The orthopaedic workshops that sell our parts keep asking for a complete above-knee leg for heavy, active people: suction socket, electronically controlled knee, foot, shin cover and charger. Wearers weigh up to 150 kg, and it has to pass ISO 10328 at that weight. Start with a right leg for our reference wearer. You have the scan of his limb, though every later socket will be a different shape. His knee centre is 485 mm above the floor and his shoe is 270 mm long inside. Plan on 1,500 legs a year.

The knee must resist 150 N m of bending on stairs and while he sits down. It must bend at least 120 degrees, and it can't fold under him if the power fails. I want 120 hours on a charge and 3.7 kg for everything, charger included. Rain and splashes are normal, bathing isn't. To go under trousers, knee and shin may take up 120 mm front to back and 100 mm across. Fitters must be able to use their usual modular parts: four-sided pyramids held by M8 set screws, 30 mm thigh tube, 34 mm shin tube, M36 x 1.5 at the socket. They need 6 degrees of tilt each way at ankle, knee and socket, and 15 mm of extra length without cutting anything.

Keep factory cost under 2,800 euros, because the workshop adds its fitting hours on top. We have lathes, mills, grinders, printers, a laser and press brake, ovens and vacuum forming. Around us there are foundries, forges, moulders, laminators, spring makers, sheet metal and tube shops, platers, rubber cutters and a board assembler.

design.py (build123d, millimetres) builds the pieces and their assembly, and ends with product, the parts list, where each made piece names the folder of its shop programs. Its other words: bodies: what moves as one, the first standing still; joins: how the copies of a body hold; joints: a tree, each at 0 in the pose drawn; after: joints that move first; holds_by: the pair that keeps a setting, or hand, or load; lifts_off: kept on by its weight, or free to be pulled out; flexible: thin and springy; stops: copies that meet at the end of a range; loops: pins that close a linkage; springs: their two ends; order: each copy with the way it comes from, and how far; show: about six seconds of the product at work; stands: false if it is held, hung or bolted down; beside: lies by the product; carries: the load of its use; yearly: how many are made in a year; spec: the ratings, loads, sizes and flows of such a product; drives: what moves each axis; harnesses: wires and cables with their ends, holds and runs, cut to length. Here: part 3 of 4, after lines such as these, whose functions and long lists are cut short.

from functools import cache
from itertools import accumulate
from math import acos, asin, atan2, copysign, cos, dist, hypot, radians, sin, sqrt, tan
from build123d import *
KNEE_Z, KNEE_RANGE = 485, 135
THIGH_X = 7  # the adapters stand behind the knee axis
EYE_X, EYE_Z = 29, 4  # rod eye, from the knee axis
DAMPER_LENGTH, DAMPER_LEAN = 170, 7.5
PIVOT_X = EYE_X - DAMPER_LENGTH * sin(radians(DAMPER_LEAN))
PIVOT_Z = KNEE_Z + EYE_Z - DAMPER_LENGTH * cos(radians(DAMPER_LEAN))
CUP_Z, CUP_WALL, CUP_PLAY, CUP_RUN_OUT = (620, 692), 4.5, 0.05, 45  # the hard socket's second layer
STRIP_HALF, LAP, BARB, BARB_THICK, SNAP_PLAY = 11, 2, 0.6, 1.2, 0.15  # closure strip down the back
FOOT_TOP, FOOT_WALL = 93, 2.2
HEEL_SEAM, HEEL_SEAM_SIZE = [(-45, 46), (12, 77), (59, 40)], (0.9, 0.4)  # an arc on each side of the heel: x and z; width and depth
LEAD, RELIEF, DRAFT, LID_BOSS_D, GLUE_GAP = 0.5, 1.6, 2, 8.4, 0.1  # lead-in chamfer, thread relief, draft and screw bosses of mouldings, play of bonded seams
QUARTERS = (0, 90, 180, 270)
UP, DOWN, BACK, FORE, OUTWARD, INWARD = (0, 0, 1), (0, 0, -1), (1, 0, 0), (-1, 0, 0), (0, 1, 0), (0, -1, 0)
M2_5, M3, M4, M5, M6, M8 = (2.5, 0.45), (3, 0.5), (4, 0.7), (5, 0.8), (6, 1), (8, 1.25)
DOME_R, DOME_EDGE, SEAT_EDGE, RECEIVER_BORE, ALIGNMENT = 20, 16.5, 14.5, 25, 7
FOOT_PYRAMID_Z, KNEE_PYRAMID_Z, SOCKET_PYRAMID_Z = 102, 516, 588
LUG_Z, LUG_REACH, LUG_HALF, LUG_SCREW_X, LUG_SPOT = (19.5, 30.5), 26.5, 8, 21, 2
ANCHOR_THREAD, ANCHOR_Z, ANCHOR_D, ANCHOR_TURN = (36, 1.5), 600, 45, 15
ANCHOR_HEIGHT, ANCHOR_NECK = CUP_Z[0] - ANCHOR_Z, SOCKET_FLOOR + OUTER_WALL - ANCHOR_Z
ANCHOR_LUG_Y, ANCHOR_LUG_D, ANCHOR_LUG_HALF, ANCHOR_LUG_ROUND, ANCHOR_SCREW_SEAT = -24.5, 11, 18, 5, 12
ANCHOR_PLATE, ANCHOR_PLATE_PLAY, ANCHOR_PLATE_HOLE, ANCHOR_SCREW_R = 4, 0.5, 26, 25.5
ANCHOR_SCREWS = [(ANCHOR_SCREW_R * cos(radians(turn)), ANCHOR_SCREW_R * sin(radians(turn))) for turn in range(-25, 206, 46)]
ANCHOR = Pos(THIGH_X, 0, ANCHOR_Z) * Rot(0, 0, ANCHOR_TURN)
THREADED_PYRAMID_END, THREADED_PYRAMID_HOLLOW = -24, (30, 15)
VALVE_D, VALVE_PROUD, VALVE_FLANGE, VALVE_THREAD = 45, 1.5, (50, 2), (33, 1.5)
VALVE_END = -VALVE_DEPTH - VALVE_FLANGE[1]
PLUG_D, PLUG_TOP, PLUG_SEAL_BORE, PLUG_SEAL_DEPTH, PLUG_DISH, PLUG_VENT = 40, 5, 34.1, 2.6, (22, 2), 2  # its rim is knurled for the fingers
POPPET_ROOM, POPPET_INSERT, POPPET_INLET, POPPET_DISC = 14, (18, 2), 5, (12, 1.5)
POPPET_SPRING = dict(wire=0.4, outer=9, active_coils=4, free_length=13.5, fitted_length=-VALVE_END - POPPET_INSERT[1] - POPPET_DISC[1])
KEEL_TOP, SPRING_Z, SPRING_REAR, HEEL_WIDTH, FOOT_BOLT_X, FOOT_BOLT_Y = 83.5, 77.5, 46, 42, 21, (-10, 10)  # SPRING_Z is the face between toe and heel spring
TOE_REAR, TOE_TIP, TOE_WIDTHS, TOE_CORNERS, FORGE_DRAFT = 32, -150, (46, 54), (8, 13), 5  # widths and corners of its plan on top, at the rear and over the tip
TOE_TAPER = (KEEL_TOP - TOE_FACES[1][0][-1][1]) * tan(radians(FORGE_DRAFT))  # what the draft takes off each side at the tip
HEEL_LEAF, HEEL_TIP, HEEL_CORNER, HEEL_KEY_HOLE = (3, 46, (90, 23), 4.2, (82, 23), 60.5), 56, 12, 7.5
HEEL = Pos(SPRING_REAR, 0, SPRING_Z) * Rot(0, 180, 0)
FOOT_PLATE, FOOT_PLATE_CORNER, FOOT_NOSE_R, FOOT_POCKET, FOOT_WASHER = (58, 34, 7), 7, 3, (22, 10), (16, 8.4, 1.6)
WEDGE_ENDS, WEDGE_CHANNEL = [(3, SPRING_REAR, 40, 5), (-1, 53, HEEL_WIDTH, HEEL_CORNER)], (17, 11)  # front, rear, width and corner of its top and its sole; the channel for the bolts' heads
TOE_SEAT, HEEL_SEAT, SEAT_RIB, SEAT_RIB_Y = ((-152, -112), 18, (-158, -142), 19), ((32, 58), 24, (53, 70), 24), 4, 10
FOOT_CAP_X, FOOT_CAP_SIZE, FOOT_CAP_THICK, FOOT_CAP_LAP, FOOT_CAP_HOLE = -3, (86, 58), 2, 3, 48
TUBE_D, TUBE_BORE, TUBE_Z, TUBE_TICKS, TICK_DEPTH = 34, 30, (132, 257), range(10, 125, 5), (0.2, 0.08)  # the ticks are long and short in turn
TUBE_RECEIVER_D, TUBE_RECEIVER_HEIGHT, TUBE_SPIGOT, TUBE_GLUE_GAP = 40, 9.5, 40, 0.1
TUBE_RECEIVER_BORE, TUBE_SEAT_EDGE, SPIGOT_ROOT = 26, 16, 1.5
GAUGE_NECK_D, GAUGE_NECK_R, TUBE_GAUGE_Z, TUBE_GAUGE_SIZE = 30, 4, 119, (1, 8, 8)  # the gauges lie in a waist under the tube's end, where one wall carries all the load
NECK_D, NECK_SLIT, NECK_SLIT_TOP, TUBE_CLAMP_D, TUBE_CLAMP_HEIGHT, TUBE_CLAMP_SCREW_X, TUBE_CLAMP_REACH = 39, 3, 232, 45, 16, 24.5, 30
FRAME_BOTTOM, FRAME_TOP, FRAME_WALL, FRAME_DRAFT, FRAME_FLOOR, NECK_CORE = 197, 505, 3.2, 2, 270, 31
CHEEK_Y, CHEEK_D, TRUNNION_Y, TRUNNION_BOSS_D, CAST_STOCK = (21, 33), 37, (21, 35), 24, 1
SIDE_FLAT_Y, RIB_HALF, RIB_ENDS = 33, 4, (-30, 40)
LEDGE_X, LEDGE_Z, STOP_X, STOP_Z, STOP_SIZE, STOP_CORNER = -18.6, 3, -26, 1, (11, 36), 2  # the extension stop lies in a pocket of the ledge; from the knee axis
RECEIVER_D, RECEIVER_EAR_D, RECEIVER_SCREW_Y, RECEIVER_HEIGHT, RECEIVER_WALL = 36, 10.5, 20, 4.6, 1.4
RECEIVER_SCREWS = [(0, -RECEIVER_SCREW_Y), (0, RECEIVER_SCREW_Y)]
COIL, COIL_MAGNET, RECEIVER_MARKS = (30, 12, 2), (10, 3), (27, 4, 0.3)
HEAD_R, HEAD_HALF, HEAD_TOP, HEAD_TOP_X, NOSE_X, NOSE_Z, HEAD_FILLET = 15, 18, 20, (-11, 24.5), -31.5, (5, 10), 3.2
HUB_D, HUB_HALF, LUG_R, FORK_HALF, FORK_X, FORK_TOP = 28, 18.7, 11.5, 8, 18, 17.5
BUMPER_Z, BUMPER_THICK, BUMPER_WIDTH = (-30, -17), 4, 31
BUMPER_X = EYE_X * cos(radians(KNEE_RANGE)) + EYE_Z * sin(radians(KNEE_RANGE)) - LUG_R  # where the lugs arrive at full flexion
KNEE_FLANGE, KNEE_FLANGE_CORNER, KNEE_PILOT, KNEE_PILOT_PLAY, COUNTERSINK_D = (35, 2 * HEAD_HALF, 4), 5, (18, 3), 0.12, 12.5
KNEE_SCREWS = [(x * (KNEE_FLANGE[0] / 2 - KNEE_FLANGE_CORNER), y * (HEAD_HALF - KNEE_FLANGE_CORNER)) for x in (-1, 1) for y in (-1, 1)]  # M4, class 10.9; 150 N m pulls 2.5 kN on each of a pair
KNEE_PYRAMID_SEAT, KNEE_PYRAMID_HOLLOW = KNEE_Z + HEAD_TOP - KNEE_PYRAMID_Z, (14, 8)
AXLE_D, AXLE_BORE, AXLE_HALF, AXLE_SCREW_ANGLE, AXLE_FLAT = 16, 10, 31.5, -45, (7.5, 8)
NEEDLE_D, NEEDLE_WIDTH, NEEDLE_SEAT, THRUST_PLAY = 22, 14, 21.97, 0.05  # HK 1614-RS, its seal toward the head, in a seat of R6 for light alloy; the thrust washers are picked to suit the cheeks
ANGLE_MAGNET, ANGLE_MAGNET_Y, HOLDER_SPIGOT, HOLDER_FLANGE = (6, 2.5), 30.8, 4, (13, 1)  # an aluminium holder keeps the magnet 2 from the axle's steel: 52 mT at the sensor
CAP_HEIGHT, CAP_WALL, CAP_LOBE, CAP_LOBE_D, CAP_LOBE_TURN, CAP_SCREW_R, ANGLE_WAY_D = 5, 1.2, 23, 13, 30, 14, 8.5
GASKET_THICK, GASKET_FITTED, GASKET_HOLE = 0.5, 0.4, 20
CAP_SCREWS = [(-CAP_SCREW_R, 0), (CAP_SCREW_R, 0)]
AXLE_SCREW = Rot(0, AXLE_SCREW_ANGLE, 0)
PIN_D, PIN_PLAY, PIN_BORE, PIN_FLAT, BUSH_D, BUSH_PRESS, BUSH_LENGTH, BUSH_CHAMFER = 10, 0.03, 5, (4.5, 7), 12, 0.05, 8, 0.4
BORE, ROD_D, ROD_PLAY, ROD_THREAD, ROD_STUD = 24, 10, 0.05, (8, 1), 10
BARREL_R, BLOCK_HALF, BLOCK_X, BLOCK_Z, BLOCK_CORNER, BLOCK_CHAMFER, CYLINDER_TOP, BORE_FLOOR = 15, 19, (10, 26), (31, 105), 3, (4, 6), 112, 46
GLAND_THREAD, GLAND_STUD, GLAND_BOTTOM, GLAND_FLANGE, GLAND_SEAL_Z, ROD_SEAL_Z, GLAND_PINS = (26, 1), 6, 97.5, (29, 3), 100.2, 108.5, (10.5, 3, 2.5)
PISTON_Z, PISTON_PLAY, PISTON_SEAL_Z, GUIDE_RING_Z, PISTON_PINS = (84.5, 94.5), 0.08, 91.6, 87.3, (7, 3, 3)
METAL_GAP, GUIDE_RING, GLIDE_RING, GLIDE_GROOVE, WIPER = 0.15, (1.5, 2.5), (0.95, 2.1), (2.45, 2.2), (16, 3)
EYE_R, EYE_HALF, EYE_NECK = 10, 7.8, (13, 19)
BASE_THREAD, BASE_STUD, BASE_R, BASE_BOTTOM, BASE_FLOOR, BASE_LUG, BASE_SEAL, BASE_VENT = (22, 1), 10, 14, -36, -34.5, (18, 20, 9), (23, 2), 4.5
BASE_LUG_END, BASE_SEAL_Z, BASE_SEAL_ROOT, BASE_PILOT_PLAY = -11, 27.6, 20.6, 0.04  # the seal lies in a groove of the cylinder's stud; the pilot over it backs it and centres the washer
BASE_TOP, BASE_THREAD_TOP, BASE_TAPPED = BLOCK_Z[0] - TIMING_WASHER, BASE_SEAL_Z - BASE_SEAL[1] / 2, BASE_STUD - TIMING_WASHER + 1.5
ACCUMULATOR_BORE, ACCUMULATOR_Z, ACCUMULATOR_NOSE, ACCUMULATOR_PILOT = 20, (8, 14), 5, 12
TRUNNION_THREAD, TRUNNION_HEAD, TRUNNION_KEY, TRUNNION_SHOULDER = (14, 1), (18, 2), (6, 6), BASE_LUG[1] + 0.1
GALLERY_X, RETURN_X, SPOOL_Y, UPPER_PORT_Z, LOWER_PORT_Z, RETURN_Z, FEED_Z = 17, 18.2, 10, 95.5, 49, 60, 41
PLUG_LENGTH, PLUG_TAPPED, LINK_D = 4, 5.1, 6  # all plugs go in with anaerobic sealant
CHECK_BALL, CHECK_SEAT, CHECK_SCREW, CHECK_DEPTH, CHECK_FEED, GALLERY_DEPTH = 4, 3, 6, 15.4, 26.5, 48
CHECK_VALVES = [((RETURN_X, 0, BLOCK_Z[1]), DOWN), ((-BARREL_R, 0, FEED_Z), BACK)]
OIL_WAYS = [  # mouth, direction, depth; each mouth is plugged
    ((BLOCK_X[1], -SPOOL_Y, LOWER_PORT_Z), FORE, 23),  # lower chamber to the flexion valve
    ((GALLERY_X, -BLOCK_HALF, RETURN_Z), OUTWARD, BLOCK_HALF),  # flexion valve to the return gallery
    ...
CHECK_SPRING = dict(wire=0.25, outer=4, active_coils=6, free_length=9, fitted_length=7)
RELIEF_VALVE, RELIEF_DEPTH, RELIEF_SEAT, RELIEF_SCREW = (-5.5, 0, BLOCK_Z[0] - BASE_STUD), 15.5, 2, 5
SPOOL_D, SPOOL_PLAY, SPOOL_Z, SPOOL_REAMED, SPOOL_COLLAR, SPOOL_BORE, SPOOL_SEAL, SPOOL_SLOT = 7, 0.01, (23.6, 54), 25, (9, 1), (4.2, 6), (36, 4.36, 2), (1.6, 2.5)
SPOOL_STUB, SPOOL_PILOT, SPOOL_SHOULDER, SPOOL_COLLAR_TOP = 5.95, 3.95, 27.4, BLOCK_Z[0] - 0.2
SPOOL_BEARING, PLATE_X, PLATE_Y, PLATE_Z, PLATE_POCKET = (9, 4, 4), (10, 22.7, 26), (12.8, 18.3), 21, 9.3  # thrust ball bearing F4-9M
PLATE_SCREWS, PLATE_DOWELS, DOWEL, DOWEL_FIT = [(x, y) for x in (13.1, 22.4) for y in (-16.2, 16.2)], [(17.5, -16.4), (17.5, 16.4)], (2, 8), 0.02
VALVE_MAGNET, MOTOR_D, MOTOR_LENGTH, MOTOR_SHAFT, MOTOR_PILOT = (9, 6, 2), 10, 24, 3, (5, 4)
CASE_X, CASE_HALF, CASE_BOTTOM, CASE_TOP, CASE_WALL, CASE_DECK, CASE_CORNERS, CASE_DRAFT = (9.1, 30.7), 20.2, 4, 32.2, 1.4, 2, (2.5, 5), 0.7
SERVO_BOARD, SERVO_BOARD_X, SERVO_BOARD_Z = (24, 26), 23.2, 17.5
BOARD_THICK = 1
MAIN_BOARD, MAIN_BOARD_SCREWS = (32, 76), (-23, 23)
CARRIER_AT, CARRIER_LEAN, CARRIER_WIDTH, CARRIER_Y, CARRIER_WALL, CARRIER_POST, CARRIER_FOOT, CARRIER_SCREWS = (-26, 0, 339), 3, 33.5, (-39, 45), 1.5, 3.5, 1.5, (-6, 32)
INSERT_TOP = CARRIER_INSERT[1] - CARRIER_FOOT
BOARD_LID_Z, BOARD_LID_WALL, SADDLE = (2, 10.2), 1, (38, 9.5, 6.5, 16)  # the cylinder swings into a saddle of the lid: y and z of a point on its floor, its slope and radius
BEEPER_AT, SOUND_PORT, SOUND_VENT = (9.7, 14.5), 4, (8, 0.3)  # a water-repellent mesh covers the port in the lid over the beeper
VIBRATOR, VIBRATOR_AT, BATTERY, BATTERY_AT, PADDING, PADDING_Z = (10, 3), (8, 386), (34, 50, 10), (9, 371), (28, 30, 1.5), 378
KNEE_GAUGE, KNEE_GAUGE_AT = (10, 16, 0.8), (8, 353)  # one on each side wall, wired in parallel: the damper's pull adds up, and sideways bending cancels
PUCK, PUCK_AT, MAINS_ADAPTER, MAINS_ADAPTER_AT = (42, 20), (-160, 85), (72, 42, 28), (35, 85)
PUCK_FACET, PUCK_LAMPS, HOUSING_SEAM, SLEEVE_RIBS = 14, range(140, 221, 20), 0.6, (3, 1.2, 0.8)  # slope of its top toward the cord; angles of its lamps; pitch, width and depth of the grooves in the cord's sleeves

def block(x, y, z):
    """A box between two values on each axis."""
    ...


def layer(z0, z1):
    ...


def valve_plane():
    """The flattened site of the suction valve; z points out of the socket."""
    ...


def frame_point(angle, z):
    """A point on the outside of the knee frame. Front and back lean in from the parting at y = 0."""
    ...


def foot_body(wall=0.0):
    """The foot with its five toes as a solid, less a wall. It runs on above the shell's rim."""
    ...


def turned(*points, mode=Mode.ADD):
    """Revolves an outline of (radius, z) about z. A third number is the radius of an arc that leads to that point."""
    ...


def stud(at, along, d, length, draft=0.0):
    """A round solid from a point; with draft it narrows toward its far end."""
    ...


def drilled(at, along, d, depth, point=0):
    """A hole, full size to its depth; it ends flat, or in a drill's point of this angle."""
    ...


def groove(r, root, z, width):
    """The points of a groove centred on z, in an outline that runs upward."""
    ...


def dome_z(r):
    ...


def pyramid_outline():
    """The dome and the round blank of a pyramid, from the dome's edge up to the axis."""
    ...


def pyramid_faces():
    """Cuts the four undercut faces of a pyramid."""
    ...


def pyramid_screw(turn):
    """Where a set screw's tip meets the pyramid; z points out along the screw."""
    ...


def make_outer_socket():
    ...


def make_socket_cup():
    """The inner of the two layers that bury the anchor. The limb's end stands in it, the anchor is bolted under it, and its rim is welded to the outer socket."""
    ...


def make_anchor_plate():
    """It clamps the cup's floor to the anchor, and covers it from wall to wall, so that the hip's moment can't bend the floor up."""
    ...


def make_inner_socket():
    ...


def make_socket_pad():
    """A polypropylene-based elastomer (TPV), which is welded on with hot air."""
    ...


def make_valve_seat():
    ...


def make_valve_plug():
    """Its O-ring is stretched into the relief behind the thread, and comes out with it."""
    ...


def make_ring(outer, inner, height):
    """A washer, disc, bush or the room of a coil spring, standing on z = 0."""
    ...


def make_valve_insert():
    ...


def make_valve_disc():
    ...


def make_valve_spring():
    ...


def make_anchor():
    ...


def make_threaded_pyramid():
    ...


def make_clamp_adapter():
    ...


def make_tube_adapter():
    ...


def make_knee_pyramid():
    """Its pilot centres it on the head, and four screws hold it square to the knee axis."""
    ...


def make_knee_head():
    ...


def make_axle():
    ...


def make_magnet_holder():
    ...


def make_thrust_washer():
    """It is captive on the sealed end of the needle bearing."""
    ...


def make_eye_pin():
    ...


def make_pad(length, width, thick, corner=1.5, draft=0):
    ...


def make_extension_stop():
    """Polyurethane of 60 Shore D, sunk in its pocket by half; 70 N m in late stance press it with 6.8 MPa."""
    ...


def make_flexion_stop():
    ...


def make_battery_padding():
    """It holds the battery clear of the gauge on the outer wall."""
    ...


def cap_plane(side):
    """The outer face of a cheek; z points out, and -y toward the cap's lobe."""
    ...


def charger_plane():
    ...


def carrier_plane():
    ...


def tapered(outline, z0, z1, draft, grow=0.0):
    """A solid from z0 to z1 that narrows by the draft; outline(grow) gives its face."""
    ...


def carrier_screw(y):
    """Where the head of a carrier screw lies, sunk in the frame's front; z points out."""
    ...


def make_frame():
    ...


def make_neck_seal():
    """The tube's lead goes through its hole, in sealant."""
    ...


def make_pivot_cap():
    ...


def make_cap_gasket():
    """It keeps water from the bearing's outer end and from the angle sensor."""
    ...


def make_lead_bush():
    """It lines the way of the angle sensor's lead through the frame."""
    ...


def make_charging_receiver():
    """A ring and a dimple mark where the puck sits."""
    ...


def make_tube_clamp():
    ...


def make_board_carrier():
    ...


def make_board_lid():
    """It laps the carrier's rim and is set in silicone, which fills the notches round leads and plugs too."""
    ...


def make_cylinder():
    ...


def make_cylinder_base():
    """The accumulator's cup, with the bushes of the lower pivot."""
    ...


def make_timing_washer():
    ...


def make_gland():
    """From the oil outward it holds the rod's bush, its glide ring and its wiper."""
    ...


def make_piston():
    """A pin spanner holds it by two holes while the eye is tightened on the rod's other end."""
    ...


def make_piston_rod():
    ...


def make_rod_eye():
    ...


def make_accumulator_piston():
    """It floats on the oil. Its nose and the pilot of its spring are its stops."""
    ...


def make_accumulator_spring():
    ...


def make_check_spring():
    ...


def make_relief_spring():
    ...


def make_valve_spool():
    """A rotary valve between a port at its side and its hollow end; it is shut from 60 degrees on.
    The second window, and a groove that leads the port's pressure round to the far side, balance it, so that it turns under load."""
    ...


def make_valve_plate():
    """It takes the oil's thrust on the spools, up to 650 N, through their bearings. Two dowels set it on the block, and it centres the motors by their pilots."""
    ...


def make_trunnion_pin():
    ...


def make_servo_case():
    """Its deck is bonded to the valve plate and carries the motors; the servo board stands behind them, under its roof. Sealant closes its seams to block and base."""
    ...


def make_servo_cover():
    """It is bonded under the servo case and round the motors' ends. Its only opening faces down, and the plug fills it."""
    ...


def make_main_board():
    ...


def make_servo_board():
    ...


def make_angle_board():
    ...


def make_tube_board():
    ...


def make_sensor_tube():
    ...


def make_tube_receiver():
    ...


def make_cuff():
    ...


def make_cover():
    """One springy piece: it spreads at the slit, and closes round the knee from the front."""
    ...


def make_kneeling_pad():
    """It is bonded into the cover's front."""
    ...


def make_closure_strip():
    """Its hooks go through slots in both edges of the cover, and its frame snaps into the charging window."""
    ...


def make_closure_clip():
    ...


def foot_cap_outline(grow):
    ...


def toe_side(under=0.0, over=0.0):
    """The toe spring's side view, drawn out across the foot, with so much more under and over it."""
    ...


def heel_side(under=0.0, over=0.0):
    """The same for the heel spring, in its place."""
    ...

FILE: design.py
def foot_seats():
    """Each spring's end lies on a thick bed between two cheeks, and its tip is locked in the notches of two ribs."""
    seats = []
    for side_view, half, (bed, cheek, lock, high) in ((toe_side, TOE_WIDTHS[1] / 2 - TOE_TAPER, TOE_SEAT), (heel_side, HEEL_WIDTH / 2, HEEL_SEAT)):
        with BuildPart() as seat:
            add(side_view(under=14) & block(bed, (-half, half), (-1, cheek)))
            for side in (-1, 1):
                add(block(lock, (side * SEAT_RIB_Y - SEAT_RIB / 2, side * SEAT_RIB_Y + SEAT_RIB / 2), (-1, high)))
            add(side_view(over=SNAP_PLAY), mode=Mode.SUBTRACT)
            for side in (-1, 1):
                add(block(bed, (side * half, side * (half + SEAT_RIB)), (-1, cheek)))
        seats.append(seat.part)
    return seats


@cache
def foot_room():
    """The hollow of the foot shell round the springs' seats, with its opening."""
    return (foot_body(FOOT_WALL) & layer(0, FOOT_TOP - FOOT_WALL)).cut(*foot_seats()) + tapered(foot_cap_outline, FOOT_TOP - FOOT_WALL - 1, FOOT_TOP + 1, 0, -FOOT_CAP_LAP)


def foot_outside():
    """The foot up to the shell's rim, with the seam that arches over its heel."""
    width, depth = HEEL_SEAM_SIZE
    with BuildSketch(Plane.XZ.offset(-60)) as seam:
        SlotArc(Edge.make_three_point_arc(*HEEL_SEAM), width)
    return (foot_body() & layer(-1, FOOT_TOP)) - (Solid.extrude(seam.sketch.face(), (0, -120, 0)) - foot_body(depth))


def make_foot_shell():
    with BuildPart() as shell:
        add(foot_outside())
        add(foot_room(), mode=Mode.SUBTRACT)
    return shell.part


def make_foot_cap():
    skirt, catch = -FOOT_CAP_LAP - SNAP_PLAY, -FOOT_WALL - 0.05
    with BuildPart() as cap:
        add(tapered(foot_cap_outline, 0, FOOT_CAP_THICK, DRAFT))
        fillet(cap.edges().group_by(Axis.Z)[-1], 1)
        add(tapered(foot_cap_outline, 0, catch, 0, skirt))
        add(tapered(foot_cap_outline, catch, catch - 2, 25, BARB - FOOT_CAP_LAP))
        add(tapered(foot_cap_outline, catch - 2, 0, DRAFT, skirt - 1.5), mode=Mode.SUBTRACT)
        drilled((0, 0, 0), UP, FOOT_CAP_HOLE, FOOT_CAP_THICK)
    return cap.part


def leaf_lengths(leaf):
    """The flat length of each straight and each bend of a leaf spring."""
    return [radians(abs(run[0])) * (run[1] + leaf[0] / 2) if isinstance(run, tuple) else run for run in leaf[1:]]


def leaf_plan(leaf, width):
    """A leaf spring laid flat, with two bolt holes."""
    with BuildSketch() as plan:
        Rectangle(sum(leaf_lengths(leaf)), width, align=(Align.MIN, Align.CENTER))
        with Locations(*[(SPRING_REAR - FOOT_BOLT_X, y) for y in FOOT_BOLT_Y]):
            Circle(M8[0] / 2 + 0.25, mode=Mode.SUBTRACT)
    return plan.sketch


def make_leaf(leaf, width):
    """A bent leaf spring. Its bolted end lies on z = 0 and runs along x."""
    thick, place, start = leaf[0], Location(), 0
    blank = Solid.extrude(leaf_plan(leaf, width).face(), (0, 0, thick))
    across = Face.make_rect(width, thick, Plane.YZ).moved(Pos(0, 0, thick / 2))
    with BuildPart() as spring:
        for run, length in zip(leaf[1:], leaf_lengths(leaf)):
            if isinstance(run, tuple):
                angle, centre = run[0], run[1] + thick
                add(Solid.revolve(across, abs(angle), Axis((0, 0, centre), (0, -angle, 0))).moved(place))
                place *= Pos(0, 0, centre) * Rot(0, -angle, 0) * Pos(0, 0, -centre)
            else:
                add((blank & block((start, start + length), (-width, width), (0, thick))).moved(place * Pos(-start, 0, 0)))
                place *= Pos(length, 0, 0)
            start += length
    return spring.part


def make_toe_forging():
    """One forged, tapered leaf. Its edges have the lower die's draft, so it narrows toward the sole."""
    (rear, front), tip = TOE_WIDTHS, TOE_TIP - TOE_TAPER + SNAP_PLAY
    with BuildPart() as spring:
        with BuildSketch(Plane.XY.offset(KEEL_TOP)) as plan:
            Polygon((TOE_REAR, -rear / 2), (TOE_REAR, rear / 2), (tip, front / 2), (tip, -front / 2), align=None)
            for end, corner in zip((-1, 0), TOE_CORNERS):
                fillet(plan.vertices().group_by(Axis.X)[end], corner)
        extrude(amount=-KEEL_TOP, taper=FORGE_DRAFT)
        add(toe_side(), mode=Mode.INTERSECT)
    return spring.part


def make_toe_spring():
    with BuildPart() as spring:
        add(make_toe_forging())
        for y in FOOT_BOLT_Y:
            drilled((FOOT_BOLT_X, y, SPRING_Z), UP, M8[0] + 0.5, KEEL_TOP - SPRING_Z)
    return spring.part


def make_heel_spring():
    """Its lower leg is trimmed to the heel, and has a hole for the key under each bolt."""
    with BuildPart() as spring:
        add(make_leaf(HEEL_LEAF, HEEL_WIDTH))
        with BuildSketch() as plan:
            with Locations((SPRING_REAR - HEEL_TIP, 0)):
                RectangleRounded(2 * HEEL_TIP, HEEL_WIDTH, HEEL_CORNER, align=(Align.MIN, Align.CENTER))
        extrude(plan.sketch, amount=SPRING_Z, mode=Mode.INTERSECT)
        for y in FOOT_BOLT_Y:
            drilled((SPRING_REAR - FOOT_BOLT_X, y, SPRING_Z / 2), UP, HEEL_KEY_HOLE, SPRING_Z)
    return spring.part


def heel_gap(x):
    """The clear height between the two legs of the heel spring at x."""
    thick, top, (_, upper), front, (angle, lower), _ = HEEL_LEAF
    slope = radians(90 - angle)
    return upper + front + lower / cos(slope) + (x - (SPRING_REAR - top - upper + lower)) * tan(slope)


def wedge_sole():
    """The slanted face on which the heel wedge stands, from its top."""
    slope = radians(90 - HEEL_LEAF[4][0])
    return Plane((0, 0, -heel_gap(0)), z_dir=(sin(slope), 0, cos(slope)))

def make_heel_wedge():
    """A block of hard microcellular polyurethane, 0.55 g/cm3 with a modulus of 10 MPa, bonded between the heel spring's legs right over the heel's bed. It takes three quarters of the load."""
    wide, deep = WEDGE_CHANNEL
    with BuildPart() as wedge:
        for (front, rear, width, corner), z in zip(WEDGE_ENDS, (0, -heel_gap(WEDGE_ENDS[1][1]) - 1)):
            with BuildSketch(Plane(((front + rear) / 2, 0, z))):
                RectangleRounded(rear - front, width, corner)
        loft(ruled=True)
        split(bisect_by=wedge_sole())
        with BuildSketch(Plane.XZ) as channel:
            with Locations((FOOT_BOLT_X, -deep / 2)):
                Trapezoid(wide, deep, 90 - 3 * DRAFT, rotation=180)
            fillet(channel.vertices().group_by(Axis.Y)[0], 2)
        extrude(amount=HEEL_WIDTH, both=True, mode=Mode.SUBTRACT)
    return wedge.part


def make_foot_adapter():
    """The toe spring bends round its rounded nose; both bolts stand far behind, where the spring is least bent."""
    (length, width, thick), low = FOOT_PLATE, KEEL_TOP - FOOT_PYRAMID_Z
    with BuildPart() as adapter:
        add(block((-length / 2, length / 2), (-width, width), (low, low + thick)))
        fillet(adapter.edges().filter_by(Axis.Y).sort_by_distance((-length / 2, 0, low))[0], FOOT_NOSE_R)
        with BuildSketch(Plane.XY.offset(low)):
            RectangleRounded(length, width, FOOT_PLATE_CORNER)
        extrude(amount=thick, mode=Mode.INTERSECT)
        turned((0, low + thick), (DOME_EDGE, low + thick), *pyramid_outline())
        pyramid_faces()
        drilled((0, 0, low), UP, *FOOT_POCKET)
        for y in FOOT_BOLT_Y:
            drilled((FOOT_BOLT_X, y, low), UP, M8[0], thick)
    return adapter.part


# ---- Bought parts
def key_socket(z, across, depth):
    with BuildSketch(Plane.XY.offset(z)) as hexagon:
        RegularPolygon(across / 2, 6, major_radius=False)
    extrude(hexagon.sketch, amount=-depth, mode=Mode.SUBTRACT)


def make_cap_screw(d, length):
    head, key = {2.5: (4.5, 2), 5: (8.5, 4), 8: (13, 6)}[d]
    with BuildPart() as screw:
        turned((0, -length), (0.4 * d, -length), (d / 2, d / 10 - length), (d / 2, 0), (head / 2, 0), (head / 2, 0.9 * d), (head / 2 - d / 10, d), (0, d))
        key_socket(d, key, 0.55 * d)
    return screw.part


def make_countersunk_screw(d, length):
    with BuildPart() as screw:
        turned((0, -length), (d / 2, -length), (d / 2, -0.62 * d), (1.12 * d, 0), (0, 0))
        key_socket(0, (d + 1) / 2, 0.4 * d)
    return screw.part


def make_set_screw(d, length):
    with BuildPart() as screw:
        turned((0, -length), (d / 2 - 0.6, -length), (d / 2, 0.6 - length), (d / 2, 0), (0, 0))
        key_socket(0, d / 2, d / 2)
    return screw.part


def make_relief_screw():
    with BuildPart() as screw:
        add(make_set_screw(M6[0], RELIEF_SCREW))
        drilled((0, 0, 0), DOWN, RELIEF_SEAT, RELIEF_SCREW)
    return screw.part


def make_tapping_screw(d, length):
    with BuildPart() as screw:
        turned((0, -length), (0.2, -length), (d / 2, 0.8 * d - length), (d / 2, 0), (2.1, 0), (2.1, 1.1), (1.4, 1.8), (0, 1.8))
    return screw.part


def make_o_ring(bore, cord):
    with BuildPart() as ring:
        Torus((bore + cord) / 2, cord / 2)
    return ring.part


def make_band(bore, thick, width, slit=0):
    """A glide ring, or a guide ring with its slit, centred on z = 0."""
    with BuildPart() as band:
        turned((bore / 2, -width / 2), (bore / 2 + thick, -width / 2), (bore / 2 + thick, width / 2), (bore / 2, width / 2))
        if slit:
            add(block((-bore, 0), (-slit / 2, slit / 2), (-width, width)), mode=Mode.SUBTRACT)
    return band.part


def make_bush():
    with BuildPart() as bush:
        add(make_ring(BUSH_D + BUSH_PRESS, PIN_D, BUSH_LENGTH))
        chamfer(bush.edges().filter_by(GeomType.CIRCLE).group_by(SortBy.RADIUS)[0], BUSH_CHAMFER)
    return bush.part


def make_wiper():
    r, lip, height = WIPER[0] / 2 + 0.1, ROD_D / 2 - 0.15, WIPER[1]
    with BuildPart() as wiper:
        turned((lip + 0.8, 0), (r, 0), (r, height), (lip + 1.5, height), (lip, height + 0.8), (lip, height))
    return wiper.part


def make_ball(d):
    with BuildPart() as ball:
        Sphere(d / 2)
    return ball.part


def make_valve_motor():
    """Motor and planetary gearhead; z = 0 is the front face."""
    r, shaft, pilot = MOTOR_D / 2, MOTOR_SHAFT / 2 + 0.02, MOTOR_PILOT[0] / 2 - 0.01
    with BuildPart() as motor:
        turned((0, -MOTOR_LENGTH), (r, -MOTOR_LENGTH), *groove(r, r - 0.3, -MOTOR_LENGTH / 2, 0.5), (r, 0), (pilot, 0), (pilot, MOTOR_PILOT[1]), (shaft, MOTOR_PILOT[1]), (shaft, -4), (0, -4))
    return motor.part


def make_motor_shaft():
    """Its two flats drive the slot of the spool."""
    root, tongue = SPOOL_Z[0] - PLATE_Z + CASE_DECK - 0.3, SPOOL_SLOT[0] / 2 - 0.05
    with BuildPart() as shaft:
        add(stud((0, 0, -4), UP, MOTOR_SHAFT, root + SPOOL_SLOT[1] + 4))
        for side in (-1, 1):
            add(block((-2, 2), (side * tongue, side * 2), (root, root + SPOOL_SLOT[1])), mode=Mode.SUBTRACT)
    return shaft.part


def make_dowel(d, length):
    with BuildPart() as dowel:
        add(make_ring(d, 0, length))
        chamfer(dowel.edges().filter_by(GeomType.CIRCLE), d / 10)
    return dowel.part


def make_tube_gauge():
    """A foil full bridge with its solder tabs, on the wall of the receiver's bore."""
    thick, width, height = TUBE_GAUGE_SIZE
    with BuildPart() as gauge:
        add(make_ring(TUBE_RECEIVER_BORE - 0.04, TUBE_RECEIVER_BORE - 2 * thick, height))
        add(block((0, TUBE_RECEIVER_BORE), (-width / 2, width / 2), (0, height)), mode=Mode.INTERSECT)
    return gauge.part


def cord_sleeve(at, along, d, length, draft):
    """The ribbed strain relief of a cord."""
    pitch, width, depth = SLEEVE_RIBS
    add(stud(at, along, d, length, draft))
    for run in range(2 * pitch, length - pitch, pitch):
        add(Plane(at, z_dir=along).offset(run) * make_ring(2 * d, d - 2 * (run * tan(radians(draft)) + depth), width), mode=Mode.SUBTRACT)


def make_puck():
    r, height = PUCK[0] / 2, PUCK[1]
    with BuildPart() as puck:
        turned((0, 0), (r - 3, 0), (r - 3, 3), (r, 5), *groove(r, r - HOUSING_SEAM, 5.8, HOUSING_SEAM), (r, height - 8), (r - 8, height, -8), (0, height))
        split(bisect_by=Plane((0, 0, height)).rotated((0, PUCK_FACET, 0)), keep=Keep.BOTTOM)
        for turn in PUCK_LAMPS:
            out = Vector(BACK).rotate(Axis.Z, turn)
            drilled(out * r + (0, 0, height / 2), -out, 2, HOUSING_SEAM)
        cord_sleeve((r - 2, 0, height / 2), BACK, 7, 18, 4)
    return puck.part


def make_mains_adapter():
    """With a Europlug: pins of 4 mm, 19 mm apart."""
    length, width, height = MAINS_ADAPTER
    with BuildPart() as adapter:
        add(make_pad(length, width, height, 5))
        fillet(adapter.faces().sort_by(Axis.Z)[-1].edges(), 3)
        seam = block((-length, length), (-HOUSING_SEAM / 2, HOUSING_SEAM / 2), (0, height)) - block((HOUSING_SEAM - length / 2, length / 2 - HOUSING_SEAM), (-1, 1), (HOUSING_SEAM, height - HOUSING_SEAM))
        add(seam.moved(Pos(0, width / 4)), mode=Mode.SUBTRACT)
        with BuildSketch(Plane.XZ.offset(-width / 2)):
            with Locations((12, height / 2)):
                SlotOverall(35, 14)
        extrude(amount=-18)
        for x in (12 - 9.5, 12 + 9.5):
            add(stud((x, width / 2 + 18, height / 2), OUTWARD, 4, 19))
        cord_sleeve((-length / 2, 0, height / 2), FORE, 9, 22, 5)
    return adapter.part


# ---- Places
KNEE = Pos(0, 0, KNEE_Z)
EYE = Pos(EYE_X, 0, KNEE_Z + EYE_Z) * Rot(0, DAMPER_LEAN, 0)
DAMPER = Pos(PIVOT_X, 0, PIVOT_Z) * Rot(0, DAMPER_LEAN, 0)
ACROSS = {-1: Rot(90, 0, 0), 1: Rot(-90, 0, 0)}  # turns z to the inner or the outer side
FOOT_PYRAMID, KNEE_PYRAMID, SOCKET_PYRAMID = Pos(0, 0, FOOT_PYRAMID_Z), Pos(THIGH_X, 0, KNEE_PYRAMID_Z), Pos(THIGH_X, 0, SOCKET_PYRAMID_Z) * Rot(180, 0, 0)
VALVE, CHARGER, CARRIER = valve_plane().location, charger_plane().location, carrier_plane().location
SPOOLS = [DAMPER * Pos(GALLERY_X, -SPOOL_Y, 0), DAMPER * Pos(GALLERY_X, SPOOL_Y, 0) * Rot(0, 0, 90)]
MOTORS = [spool * Pos(0, 0, PLATE_Z - CASE_DECK) for spool in SPOOLS]
CHECKS = [DAMPER * Plane(at, z_dir=-Vector(along)).location for at, along in CHECK_VALVES]
MAIN_BOARD_AT = CARRIER * Pos(0, 0, CARRIER_POST)
SERVO_BOARD_AT = DAMPER * Plane((SERVO_BOARD_X, 0, SERVO_BOARD_Z), x_dir=OUTWARD, z_dir=BACK).location
ANGLE_BOARD_AT = cap_plane(1).location * Pos(0, 0, CAP_HEIGHT - CAP_WALL) * Rot(0, 180, 0)
TUBE_BOARD_AT = Pos(0, 0, TUBE_Z[0] + TUBE_SPIGOT)
# Each pyramid joint: name, place, the body of its receiver, and the lengths of its four set screws, which the fitter picks to suit the tilt
PYRAMIDS = [("foot alignment", FOOT_PYRAMID, "shin", (12, 12, 12, 12)), ("knee alignment", KNEE_PYRAMID, "thigh", (16, 12, 12, 12)), ("socket alignment", SOCKET_PYRAMID, "thigh", (16, 12, 16, 12))]
SET_SCREWS = [(f"{name} screw {k + 1}", body, place * pyramid_screw(QUARTERS[k]), length) for name, place, body, lengths in PYRAMIDS for k, length in enumerate(lengths)]

if __name__ == "__main__":
    short_set_screw, long_set_screw, oil_plug, check_screw = make_set_screw(8, 12), make_set_screw(8, 16), make_set_screw(4, PLUG_LENGTH), make_set_screw(6, CHECK_SCREW)
    foot_bolt, clamp_screw, case_screw = make_cap_screw(8, 20), make_cap_screw(5, 14), make_cap_screw(2.5, 16)
    cap_screw, receiver_screw, board_screw, insert = make_countersunk_screw(3, 10), make_countersunk_screw(3, 8), make_tapping_screw(2.2, 5.5), make_ring(4, 3, -4)
    needle_bearing, thrust_washer, bush, pivot_cap, trunnion_pin = make_ring(NEEDLE_D, AXLE_D, NEEDLE_WIDTH), make_thrust_washer(), make_bush(), make_pivot_cap(), make_trunnion_pin()
    spool_seal, check_ball, check_spring = make_o_ring(4.3, 1.5), make_ball(CHECK_BALL), make_check_spring()
    pyramid_bolt, anchor_screw, dowel = make_countersunk_screw(4, 12), make_countersunk_screw(4, 16), make_dowel(*DOWEL)
    spool, valve_magnet, valve_motor, motor_shaft, tube_gauge = make_valve_spool(), make_ring(*VALVE_MAGNET), make_valve_motor(), make_motor_shaft(), make_tube_gauge()
    foot_washer, spool_bearing, cap_gasket, knee_gauge, carrier_bolt = make_ring(*FOOT_WASHER), make_ring(*SPOOL_BEARING), make_cap_gasket(), make_pad(*KNEE_GAUGE), make_countersunk_screw(3, 8)
    assembly = Compound(children=[
        Location() * make_foot_shell(),  # Foot shell-1
        Pos(0, 0, FOOT_TOP) * make_foot_cap(),  # Foot cap-1
        Location() * make_toe_spring(),  # Toe spring-1
        HEEL * make_heel_spring(),  # Heel spring-1
        Pos(0, 0, SPRING_Z - HEEL_LEAF[0]) * make_heel_wedge(),  # Heel wedge-1
        FOOT_PYRAMID * make_foot_adapter(),  # Foot adapter-1
        *[Pos(FOOT_BOLT_X, y, SPRING_Z - HEEL_LEAF[0] - FOOT_WASHER[2]) * foot_washer for y in FOOT_BOLT_Y],  # Foot washer
        *[Pos(FOOT_BOLT_X, y, SPRING_Z - HEEL_LEAF[0] - FOOT_WASHER[2]) * Rot(180, 0, 0) * foot_bolt for y in FOOT_BOLT_Y],  # Foot bolt
        *[tip * Pos(0, 0, length) * short_set_screw for _, _, tip, length in SET_SCREWS if length == 12],  # Short set screw
        *[tip * Pos(0, 0, length) * long_set_screw for _, _, tip, length in SET_SCREWS if length == 16],  # Long set screw
        FOOT_PYRAMID * make_tube_receiver(),  # Tube receiver-1
        *[Pos(0, 0, TUBE_GAUGE_Z) * Rot(0, 0, turn) * tube_gauge for turn in (0, 180)],  # Tube gauge
        TUBE_BOARD_AT * make_tube_board(),  # Tube board-1
        Pos(0, 0, TUBE_Z[0]) * make_sensor_tube(),  # Sensor tube-1
        Location() * make_cuff(),  # Cuff-1
        Location() * make_frame(),  # Frame-1
        Pos(0, 0, FRAME_BOTTOM) * make_tube_clamp(),  # Tube clamp-1
        Pos(TUBE_CLAMP_SCREW_X, LUG_SPOT - LUG_HALF, FRAME_BOTTOM + TUBE_CLAMP_HEIGHT / 2) * ACROSS[-1] * clamp_screw,  # Clamp screw-1
        *[KNEE * ACROSS[side] * Pos(0, 0, CHEEK_Y[1] - NEEDLE_WIDTH) * needle_bearing for side in (-1, 1)],  # Needle bearing
        *[KNEE * ACROSS[side] * Pos(0, 0, HUB_HALF + THRUST_PLAY) * thrust_washer for side in (-1, 1)],  # Thrust washer
        Pos(0, 0, FRAME_FLOOR) * make_neck_seal(),  # Neck seal-1
        KNEE * Pos(STOP_X, 0, STOP_Z) * make_extension_stop(),  # Extension stop-1
        KNEE * Pos(BUMPER_X - BUMPER_THICK, 0, sum(BUMPER_Z) / 2) * Plane.YZ.location * make_flexion_stop(),  # Flexion stop-1
        *[cap_plane(side).location * cap_gasket for side in (-1, 1)],  # Cap gasket
        *[cap_plane(side).location * Pos(0, 0, GASKET_FITTED) * pivot_cap for side in (-1, 1)],  # Pivot cap
        *[cap_plane(side).location * Pos(*at, CAP_HEIGHT) * cap_screw for side in (-1, 1) for at in CAP_SCREWS],  # Frame screw
        *[carrier_screw(y) * carrier_bolt for y in CARRIER_SCREWS],  # Carrier screw
        cap_plane(1).location * Pos(0, -CAP_LOBE) * make_lead_bush(),  # Lead bush-1
        ANGLE_BOARD_AT * make_angle_board(),  # Angle board-1
        CARRIER * make_board_carrier(),  # Board carrier-1
        *[CARRIER * Pos(0, y, INSERT_TOP) * insert for y in CARRIER_SCREWS],  # Insert
        MAIN_BOARD_AT * make_main_board(),  # Main board-1
        *[MAIN_BOARD_AT * Pos(0, y, BOARD_THICK) * board_screw for y in MAIN_BOARD_SCREWS],  # Board screw
        CARRIER * make_board_lid(),  # Board lid-1
        CARRIER * Pos(*BEEPER_AT, BOARD_LID_Z[1] - BOARD_LID_WALL - SOUND_VENT[1]) * make_ring(SOUND_VENT[0], 0, SOUND_VENT[1]),  # Sound vent-1
        Pos(VIBRATOR_AT[0], -SIDE_FLAT_Y, VIBRATOR_AT[1]) * ACROSS[1] * make_ring(VIBRATOR[0], 0, VIBRATOR[1]),  # Vibrator-1
        Pos(BATTERY_AT[0], SIDE_FLAT_Y, PADDING_Z) * ACROSS[-1] * make_battery_padding(),  # Battery padding-1
        Pos(BATTERY_AT[0], SIDE_FLAT_Y - PADDING[2], BATTERY_AT[1]) * ACROSS[-1] * make_pad(*BATTERY, 3),  # Battery-1
        *[Pos(KNEE_GAUGE_AT[0], side * SIDE_FLAT_Y, KNEE_GAUGE_AT[1]) * ACROSS[-side] * knee_gauge for side in (-1, 1)],  # Knee gauge
        CHARGER * make_charging_receiver(),  # Charging receiver-1
        CHARGER * Pos(0, 0, RECEIVER_HEIGHT - RECEIVER_WALL - COIL[2]) * make_ring(*COIL),  # Charging coil-1
        CHARGER * Pos(0, 0, RECEIVER_HEIGHT - RECEIVER_WALL - COIL_MAGNET[1]) * make_ring(COIL_MAGNET[0], 0, COIL_MAGNET[1]),  # Charger magnet-1
        *[CHARGER * Pos(*at, RECEIVER_HEIGHT) * receiver_screw for at in RECEIVER_SCREWS],  # Receiver screw
        KNEE * make_knee_head(),  # Knee head-1
        KNEE_PYRAMID * make_knee_pyramid(),  # Knee pyramid-1
        *[KNEE_PYRAMID * Pos(*at, KNEE_PYRAMID_SEAT + KNEE_FLANGE[2]) * pyramid_bolt for at in KNEE_SCREWS],  # Pyramid screw
        KNEE * AXLE_SCREW * Rot(0, -90, 0) * ACROSS[1] * make_axle(),  # Axle-1
        KNEE * AXLE_SCREW * Pos(0, 0, AXLE_FLAT[0] + 16) * make_set_screw(6, 16),  # Axle screw-1
        KNEE * ACROSS[1] * make_magnet_holder(),  # Magnet holder-1
        KNEE * ACROSS[1] * Pos(0, 0, ANGLE_MAGNET_Y) * make_ring(ANGLE_MAGNET[0], 0, ANGLE_MAGNET[1]),  # Angle magnet-1
        *[EYE * ACROSS[side] * Pos(0, 0, HEAD_HALF - LEAD - BUSH_LENGTH) * bush for side in (-1, 1)],  # Bush
        *[DAMPER * ACROSS[side] * Pos(0, 0, BASE_LUG[1] - BUSH_LENGTH) * bush for side in (-1, 1)],  # Bush
        *[DAMPER * ACROSS[side] * trunnion_pin for side in (-1, 1)],  # Trunnion pin
        EYE * make_rod_eye(),  # Rod eye-1
        EYE * ACROSS[1] * make_eye_pin(),  # Eye pin-1
        EYE * Rot(0, 90, 0) * Pos(0, 0, PIN_FLAT[0] + 5) * make_set_screw(4, 5),  # Eye screw-1
        DAMPER * make_piston_rod(),  # Piston rod-1
        DAMPER * make_piston(),  # Piston-1
        DAMPER * make_cylinder(),  # Cylinder-1
        DAMPER * make_gland(),  # Gland-1
        DAMPER * Pos(0, 0, GLAND_SEAL_Z) * make_o_ring(20.5, 2),  # Bore seal-1
        DAMPER * Pos(0, 0, PISTON_SEAL_Z) * make_o_ring(18.8, 1.8),  # Piston seal-1
        DAMPER * Pos(0, 0, PISTON_SEAL_Z) * make_band(BORE - 2 * GLIDE_RING[0], *GLIDE_RING),  # Piston glide ring-1
        DAMPER * Pos(0, 0, GUIDE_RING_Z) * make_band(BORE - 2 * GUIDE_RING[0], GUIDE_RING[0] - 0.02, GUIDE_RING[1] - 0.1, 1),  # Guide ring-1
        DAMPER * Pos(0, 0, GLAND_BOTTOM) * bush,  # Bush-5
        DAMPER * Pos(0, 0, ROD_SEAL_Z) * make_o_ring(11.6, 1.8),  # Rod seal-1
        DAMPER * Pos(0, 0, ROD_SEAL_Z) * make_band(ROD_D - ROD_PLAY, *GLIDE_RING),  # Rod glide ring-1
        DAMPER * Pos(0, 0, CYLINDER_TOP + GLAND_FLANGE[1] - WIPER[1]) * make_wiper(),  # Wiper-1
        DAMPER * Pos(0, 0, BASE_TOP) * make_timing_washer(),  # Timing washer-1
        DAMPER * make_cylinder_base(),  # Cylinder base-1
        DAMPER * Pos(0, 0, BASE_SEAL_Z) * make_o_ring(20.3, 1.5),  # Base seal-1
        DAMPER * make_accumulator_piston(),  # Accumulator piston-1
        DAMPER * Pos(0, 0, sum(ACCUMULATOR_Z) / 2) * make_o_ring(16.5, 2),  # Accumulator seal-1
        DAMPER * Pos(0, 0, BASE_FLOOR) * make_accumulator_spring(),  # Accumulator spring-1
        *[check * Pos(0, 0, sqrt(CHECK_BALL ** 2 - CHECK_SEAT ** 2) / 2 - CHECK_DEPTH) * check_ball for check in CHECKS],  # Check ball
        *[check * Pos(0, 0, -CHECK_SCREW - CHECK_SPRING["fitted_length"]) * check_spring for check in CHECKS],  # Check spring
        *[place * check_screw for place in (*CHECKS, DAMPER * Pos(RETURN_X, 0, BLOCK_Z[0]) * Rot(180, 0, 0))],  # Gallery plug
        *[DAMPER * Plane(at, z_dir=-Vector(along)).location * oil_plug for at, along, _ in OIL_WAYS],  # Oil plug
        DAMPER * Pos(RELIEF_VALVE) * Pos(0, 0, RELIEF_DEPTH - sqrt(CHECK_BALL ** 2 - RELIEF_SEAT ** 2) / 2) * check_ball,  # Check ball-3
        DAMPER * Pos(RELIEF_VALVE) * Pos(0, 0, RELIEF_SCREW) * make_relief_spring(),  # Relief spring-1
        DAMPER * Pos(RELIEF_VALVE) * Rot(180, 0, 0) * make_relief_screw(),  # Relief screw-1
        *[place * spool for place in SPOOLS],  # Valve spool
        *[place * Pos(0, 0, SPOOL_SEAL[0]) * spool_seal for place in SPOOLS],  # Spool seal
        *[place * Pos(0, 0, SPOOL_COLLAR_TOP - SPOOL_COLLAR[1] - VALVE_MAGNET[2]) * valve_magnet for place in SPOOLS],  # Valve magnet
        *[place * Pos(0, 0, SPOOL_SHOULDER - SPOOL_BEARING[2]) * spool_bearing for place in SPOOLS],  # Spool bearing
        DAMPER * make_valve_plate(),  # Valve plate-1
        *[place * valve_motor for place in MOTORS],  # Valve motor
        *[place * motor_shaft for place in MOTORS],  # Motor shaft
        DAMPER * make_servo_case(),  # Servo case-1
        DAMPER * make_servo_cover(),  # Servo cover-1
        SERVO_BOARD_AT * make_servo_board(),  # Servo board-1
        *[DAMPER * Pos(*at, PLATE_Z) * Rot(180, 0, 0) * case_screw for at in PLATE_SCREWS],  # Case screw
        *[DAMPER * Pos(*at, BLOCK_Z[0] - DOWEL[1] / 2) * dowel for at in PLATE_DOWELS],  # Dowel
        KNEE_PYRAMID * make_tube_adapter(),  # Tube adapter-1
        SOCKET_PYRAMID * make_clamp_adapter(),  # Clamp adapter-1
        SOCKET_PYRAMID * Pos(LUG_SCREW_X, LUG_SPOT - LUG_HALF, sum(LUG_Z) / 2) * ACROSS[-1] * clamp_screw,  # Clamp screw-2
        SOCKET_PYRAMID * make_threaded_pyramid(),  # Threaded pyramid-1
        ANCHOR * make_anchor(),  # Anchor-1
        ANCHOR * Pos(ANCHOR_SCREW_SEAT, ANCHOR_LUG_Y, ANCHOR_LUG_D / 2) * Rot(0, 90, 0) * make_cap_screw(5, 25),  # Pinch screw-1
        Location() * make_socket_cup(),  # Socket cup-1
        ANCHOR * Pos(0, 0, ANCHOR_HEIGHT + CUP_WALL) * make_anchor_plate(),  # Anchor plate-1
        *[ANCHOR * Pos(*at, ANCHOR_HEIGHT + CUP_WALL + ANCHOR_PLATE) * anchor_screw for at in ANCHOR_SCREWS],  # Anchor screw
        Location() * make_outer_socket(),  # Outer socket-1
        Location() * make_inner_socket(),  # Inner socket-1
        Location() * make_socket_pad(),  # Socket pad-1
        VALVE * make_valve_seat(),  # Valve seat-1
        VALVE * make_valve_plug(),  # Valve plug-1
        VALVE * Pos(0, 0, -PLUG_SEAL_DEPTH / 2) * make_o_ring(30, 2),  # Plug seal-1
        VALVE * Pos(0, 0, VALVE_END) * make_valve_insert(),  # Valve insert-1
        VALVE * Pos(0, 0, VALVE_END + POPPET_INSERT[1]) * make_valve_disc(),  # Valve disc-1
        VALVE * Pos(0, 0, -POPPET_SPRING["fitted_length"]) * make_valve_spring(),  # Valve spring-1
        Location() * make_cover(),  # Cover-1
        Location() * make_kneeling_pad(),  # Kneeling pad-1
        Location() * make_closure_strip(),  # Closure strip-1
        Location() * make_closure_clip(),  # Closure clip-1
        Pos(*PUCK_AT) * make_puck(),  # Charging puck-1
        Pos(*MAINS_ADAPTER_AT) * make_mains_adapter(),  # Mains adapter-1
    ])


# ---- The product
def at(place, x=0.0, y=0.0, z=0.0):
    return [round(v, 3) for v in (place * Pos(x, y, z)).position]


def way(place, x=0.0, y=0.0, z=0.0):
    return [round(v, 5) for v in (place * Pos(x, y, z)).position - place.position]


def copies(name, last, first=1):
    return [f"{name}-{k}" for k in range(first, last + 1)]


def thread(male, size, start, end):
    """A thread between two points, or between two heights on the piece's z axis."""
    start, end = ([0, 0, p] if isinstance(p, (int, float)) else list(p) for p in (start, end))
    return {"male": male, "d": size[0], "pitch": size[1], "from": start, "to": end}


def put(names, source=None, travel=0, **more):
    return {"put": [names] if isinstance(names, str) else names, **({"from": list(source), "travel": travel} if source else {}), **more}


def stride(knee, flexion_valve, extension_valve, seconds):
    """A move of the show. The accumulator takes the oil that the rod displaces, and the foot's pyramid stays clamped."""
    stroke = DAMPER_LENGTH - dist(at(DAMPER), at(KNEE * Rot(0, knee, 0), x=EYE_X, z=EYE_Z))
    return {"move": {"knee": knee, "flexion valve": flexion_valve, "extension valve": extension_valve, "accumulator": -round(stroke * (ROD_D / ACCUMULATOR_BORE) ** 2, 1),
                     **{f"foot alignment.{angle}": 0 for angle in ("tilt", "lean", "turn")}}, "seconds": seconds}


ALUMINIUM, TITANIUM, HARD_STEEL, SKIN_TONE = "aluminium 7075-T6", "titanium grade 2", "stainless steel 420", "#efc9ae plastic"

MADE = {
    "Foot shell": ("TPU", "#efd0b9 plastic"), "Foot cap": ("TPU", "#9a9aa0 plastic"), "Toe spring": ("spring steel", "black paint"), "Heel spring": (HARD_STEEL, "black paint"),
    "Heel wedge": ("foam", "grey foam"), "Foot adapter": (HARD_STEEL, "stainless steel"), "Tube receiver": (HARD_STEEL, "stainless steel"), "Sensor tube": (ALUMINIUM, "aluminium"), "Cuff": ("foam", "black foam"),
    "Frame": ("aluminium A356", "dark grey paint"), "Tube clamp": (ALUMINIUM, "aluminium"), "Thrust washer": ("phosphor bronze", "bronze"),
    "Extension stop": ("TPU", "black plastic"), "Flexion stop": ("TPU", "black plastic"), "Pivot cap": ("PC-ABS", "dark grey plastic"), "Board carrier": ("PC-ABS", "black plastic"),
    "Battery padding": ("foam", "grey foam"), "Charging receiver": ("PC-ABS", "black plastic"), "Knee head": (ALUMINIUM, "aluminium"), "Knee pyramid": (HARD_STEEL, "stainless steel"),
    "Axle": ("bearing steel 100Cr6", "chrome"), "Trunnion pin": (HARD_STEEL, "stainless steel"), "Rod eye": ("stainless steel 303", "stainless steel"), "Eye pin": (HARD_STEEL, "stainless steel"),
    "Piston rod": (HARD_STEEL, "stainless steel"), "Piston": (ALUMINIUM, "aluminium"), "Cylinder": (ALUMINIUM, "#4b4b55 anodised aluminium"), "Gland": (ALUMINIUM, "#4b4b55 anodised aluminium"),
    "Cylinder base": (ALUMINIUM, "#4b4b55 anodised aluminium"), "Accumulator piston": (ALUMINIUM, "aluminium"), "Accumulator spring": ("spring steel", "steel"), "Check spring": ("stainless steel 304", "stainless steel"),
    "Valve spool": (HARD_STEEL, "stainless steel"), "Servo case": ("PA6-GF30", "black plastic"), "Tube adapter": (TITANIUM, "polished titanium"), "Clamp adapter": (TITANIUM, "polished titanium"),
    "Threaded pyramid": (HARD_STEEL, "polished stainless steel"), "Anchor": (ALUMINIUM, "aluminium"), "Socket cup": ("PP", SKIN_TONE), "Outer socket": ("PP", SKIN_TONE), "Inner socket": ("LDPE", "#dfae98 plastic"),
    "Socket pad": ("TPE", "black rubber"), "Valve seat": ("HDPE", "white plastic"), "Valve plug": ("acetal (POM)", "white plastic"), "Valve insert": ("acetal (POM)", "white plastic"),
    "Valve disc": ("silicone", "white rubber"), "Valve spring": ("stainless steel 304", "stainless steel"), "Cover": ("TPU", "#cfd2d6 paint"), "Closure strip": ("TPU", "dark grey plastic"), "Closure clip": ("TPU", "black plastic"),
    **{name: ("FR4", "green board") for name in ("Main board", "Servo board", "Angle board", "Tube board")}, "Valve plate": (ALUMINIUM, "aluminium"), "Lead bush": ("PVC", "black plastic"),
    "Board lid": ("PC-ABS", "black plastic"), "Servo cover": ("PA6-GF30", "black plastic"), "Anchor plate": (ALUMINIUM, "aluminium"), "Kneeling pad": ("TPU", "dark grey plastic"),
    "Neck seal": ("rubber EPDM", "black rubber"), "Timing washer": (ALUMINIUM, "aluminium"), "Relief spring": ("spring steel", "steel"),
    "Magnet holder": (ALUMINIUM, "aluminium"), "Cap gasket": ("rubber NBR", "black rubber")}
ROD_TOP = DAMPER_LENGTH - EYE_NECK[1]
THREADS = {
    "Threaded pyramid": [thread(True, ANCHOR_THREAD, THREADED_PYRAMID_END, dome_z(DOME_EDGE) - 1.5)], "Anchor": [thread(False, ANCHOR_THREAD, 0, ANCHOR_HEIGHT)],
    "Gland": [thread(True, GLAND_THREAD, CYLINDER_TOP - RELIEF, CYLINDER_TOP - GLAND_STUD)], "Cylinder base": [thread(False, BASE_THREAD, BASE_THREAD_TOP, BASE_TOP - BASE_TAPPED)],
    "Cylinder": [thread(False, GLAND_THREAD, CYLINDER_TOP, CYLINDER_TOP - GLAND_STUD - 1.5), thread(True, BASE_THREAD, BASE_THREAD_TOP, BLOCK_Z[0] - BASE_STUD)],
    "Piston rod": [thread(True, ROD_THREAD, PISTON_Z[1] - RELIEF, PISTON_Z[1] - ROD_STUD), thread(True, ROD_THREAD, ROD_TOP + RELIEF, ROD_TOP + ROD_STUD)],
    "Piston": [thread(False, ROD_THREAD, *PISTON_Z)], "Rod eye": [thread(False, ROD_THREAD, -EYE_NECK[1], -PIN_D / 2)],
    "Trunnion pin": [thread(True, TRUNNION_THREAD, TRUNNION_Y[1] - RELIEF, TRUNNION_SHOULDER)],
    "Frame": [thread(False, TRUNNION_THREAD, *((PIVOT_X, side * y, PIVOT_Z) for y in TRUNNION_Y)) for side in (-1, 1)],
    "Valve plug": [thread(True, VALVE_THREAD, -PLUG_SEAL_DEPTH, VALVE_END)], "Valve seat": [thread(False, VALVE_THREAD, -PLUG_SEAL_DEPTH, VALVE_END)]}
GEAR_MOTOR = "DC gear motor 10 mm, planetary 64:1, 3 V 0.5 W"
BOUGHT = {
    "Foot bolt": "ISO4762 M8x20", "Short set screw": "ISO4026 M8x12", "Long set screw": "ISO4026 M8x16", "Clamp screw": "ISO4762 M5x14", "Pinch screw": "ISO4762 M5x25", "Case screw": "ISO4762 M2.5x16",
    "Frame screw": "ISO10642 M3x10", "Receiver screw": "ISO10642 M3x8", "Carrier screw": "ISO10642 M3x8", "Board screw": "TAPPING 2.2x5.5", "Insert": "INSERT M3x4", "Axle screw": "ISO4026 M6x16", "Eye screw": "ISO4026 M4x5",
    "Gallery plug": "ISO4026 M6x6", "Oil plug": "ISO4026 M4x4", "Check ball": "BALL 4", "Charger magnet": "MAGNET 10x3", "Foot washer": "ISO7089 M8", "Dowel": "ISO2338 2x8",
    "Pyramid screw": "ISO10642 M4x12", "Anchor screw": "ISO10642 M4x16", "Piston seal": "ORING 18.8x1.8",
    "Bore seal": "ORING 20.5x2", "Rod seal": "ORING 11.6x1.8", "Base seal": "ORING 20.3x1.5", "Accumulator seal": "ORING 16.5x2", "Spool seal": "ORING 4.3x1.5", "Plug seal": "ORING 30x2"}
BRIGHT = ("Short set screw", "Long set screw", "Clamp screw", "Pinch screw", "Receiver screw")
PTFE_RINGS = {"Piston glide ring": "PTFE glide ring 22.1x24x2.1", "Rod glide ring": "PTFE glide ring 10x11.9x2.1", "Guide ring": "split PTFE guide ring 21x24x2.4"}
UNITS = {  # name, material, finish, grams, threads
    "Needle bearing": ("drawn cup needle bearing HK1614-RS, 16x22x14, sealed and greased", "steel", "steel", 13), "Bush": ("PTFE-lined plain bush 10x12x8", "bronze", "bronze", 2),
    "Wiper": ("NBR rod wiper 10x16x3.8", "rubber NBR", "black rubber", 0.5), "Relief screw": ("vented set screw M6x5", "steel", "stainless steel", 0.7, [thread(True, M6, 0, -RELIEF_SCREW)]),
    "Spool bearing": ("thrust ball bearing F4-9M, 4x9x4", "steel", "steel", 1.2), "Angle magnet": ("disc magnet 6x2.5, magnetised across", "steel", "nickel", 0.5),
    "Valve motor": (GEAR_MOTOR, "steel", "steel", 10), "Motor shaft": (GEAR_MOTOR, "steel", "steel", 0.5), "Valve magnet": ("ring magnet 9x6x2, magnetised across", "steel", "nickel", 0.5),
    "Battery": ("lithium-ion battery pack 103450, 3.7 V 2000 mAh, with protection circuit and thermistor", "plastic", "blue plastic", 40),
    "Vibrator": ("coin vibration motor 10x3, 3 V 0.2 W", "steel", "steel", 1), "Charging coil": ("inductive receiver coil 30x12x2 on ferrite, 12 uH 5 V 2 W", "copper", "copper", 6),
    "Knee gauge": ("foil strain gauge, full bridge 5 kohm, with leads", "plastic", "#c98a2b plastic", 0.2), "Tube gauge": ("foil strain gauge, full bridge 5 kohm, with leads", "plastic", "#c98a2b plastic", 0.1),
    "Sound vent": ("self-adhesive acoustic vent 8x0.3, water-repellent polyester mesh", "polyester", "black plastic", 0.02),
    "Charging puck": ("inductive charger 12 V 5 W", "plastic", "#34343c plastic", 45), "Mains adapter": ("plug-in mains adapter, class II, 12 V 12 W", "plastic", "black plastic", 95)}

SCREW_COPIES = [f"{'Short' if s[3] == 12 else 'Long'} set screw-{sum(t[3] == s[3] for t in SET_SCREWS[:k + 1])}" for k, s in enumerate(SET_SCREWS)]
SCREW_STEPS = [put(copy, way(tip, z=1), 30) for copy, (_, _, tip, _) in zip(SCREW_COPIES, SET_SCREWS)]
BACKED_OFF = 990  # the screws are backed off so far for the whole range of alignment
STROKE = DAMPER_LENGTH - dist((PIVOT_X, PIVOT_Z), (0, KNEE_Z)) + hypot(EYE_X, EYE_Z)  # 34.6, at the dead centre near 95 degrees
# The knee brakes 150 N m up to 63 degrees. Toward the dead centre, which frees a seated wearer, that falls to 120 N m at 70 degrees, 75 at 80 and 30 at 90
RATED_BAR, WEARER = 170, 1470  # 150 N m takes 5.1 kN in the rod at 17 degrees, and 7.6 kN or 168 bar at 60; the wearer weighs 150 kg
ROD_UP, ROD_DOWN, OUT_OF_VALVE, INTO_VALVE, OFF_CARRIER, OFF_CHARGER = way(DAMPER, z=1), way(DAMPER, z=-1), way(VALVE, z=1), way(VALVE, z=-1), way(CARRIER, z=1), way(CHARGER, z=1)
SIDES = ((1, INWARD), (2, OUTWARD))


# ---- Wiring
# VRECT  5 V, 0.3 A, from the charging coil (lead Coil); the main board's shunt (U7, Q4 to Q6) limits it, and it feeds the charger U4
# VBAT   3.7 V, 1 A in peaks, from the battery (lead Battery); it feeds both 3.3 V regulators and the motors' bridges (lead Servo)
#        If battery or lead opens, C6 of the servo board holds it up with 0.2 J or more, and the guard U6 there shuts the flexion valve, which takes 0.03 J
# +3V3   3.3 V, 0.25 A, from U5 of the main board; it feeds controller, radio, sensors, beeper and vibrator
# Mean draw 16 mA (Hall sensors 4, angle sensor 3.4, motors 2.1, controller and guard 1.6, gauges 2.7, the rest 2.2): 125 hours from 2 Ah
# Valve motors, 0.15 A each, 0.45 A when stalled: bridges U2 and U3 of the servo board, whose U4 and U5 read the spools (leads Flexion motor, Extension motor)
# Knee angle and tube loads: I2C (leads Angle, Tube socket, Tube). Knee moment: amplifier U6 (leads Knee gauge, Gauge link). Vibrator: switch Q1 (lead Vibrator)
# Oil temperature: U7 of the servo board (lead Servo); the knee warns from 70 C. Gauges, coil and vibrator are covered with silicone where their leads join
SERVO_NETS, BUS = "VBAT GND FLEX_POS FLEX_A FLEX_B WAKE EXT_A EXT_B EXT_POS OIL_TEMP", "+3V3 GND SDA SCL"
TUBE_PLUG_Z, TUBE_SLACK_R = 224, 9  # both leads reach 40 out of their mouths; the plug pair and its slack are then pushed into the tube


def in_frame(angle, z, off=1.2):
    """A point just off the inside of the frame's wall."""
    point = frame_point(angle, z)
    point -= (frame_point(angle + 1, z) - point).cross(frame_point(angle, z + 1) - point).normalized() * (FRAME_WALL + off)
    return [round(v, 1) for v in (point.X, copysign(min(abs(point.Y), SIDE_FLAT_Y - off), point.Y), point.Z)]


def taped(angle, z, along):
    return {"by": "tape", "on": "Frame-1", "at": in_frame(angle, z), "along": along}
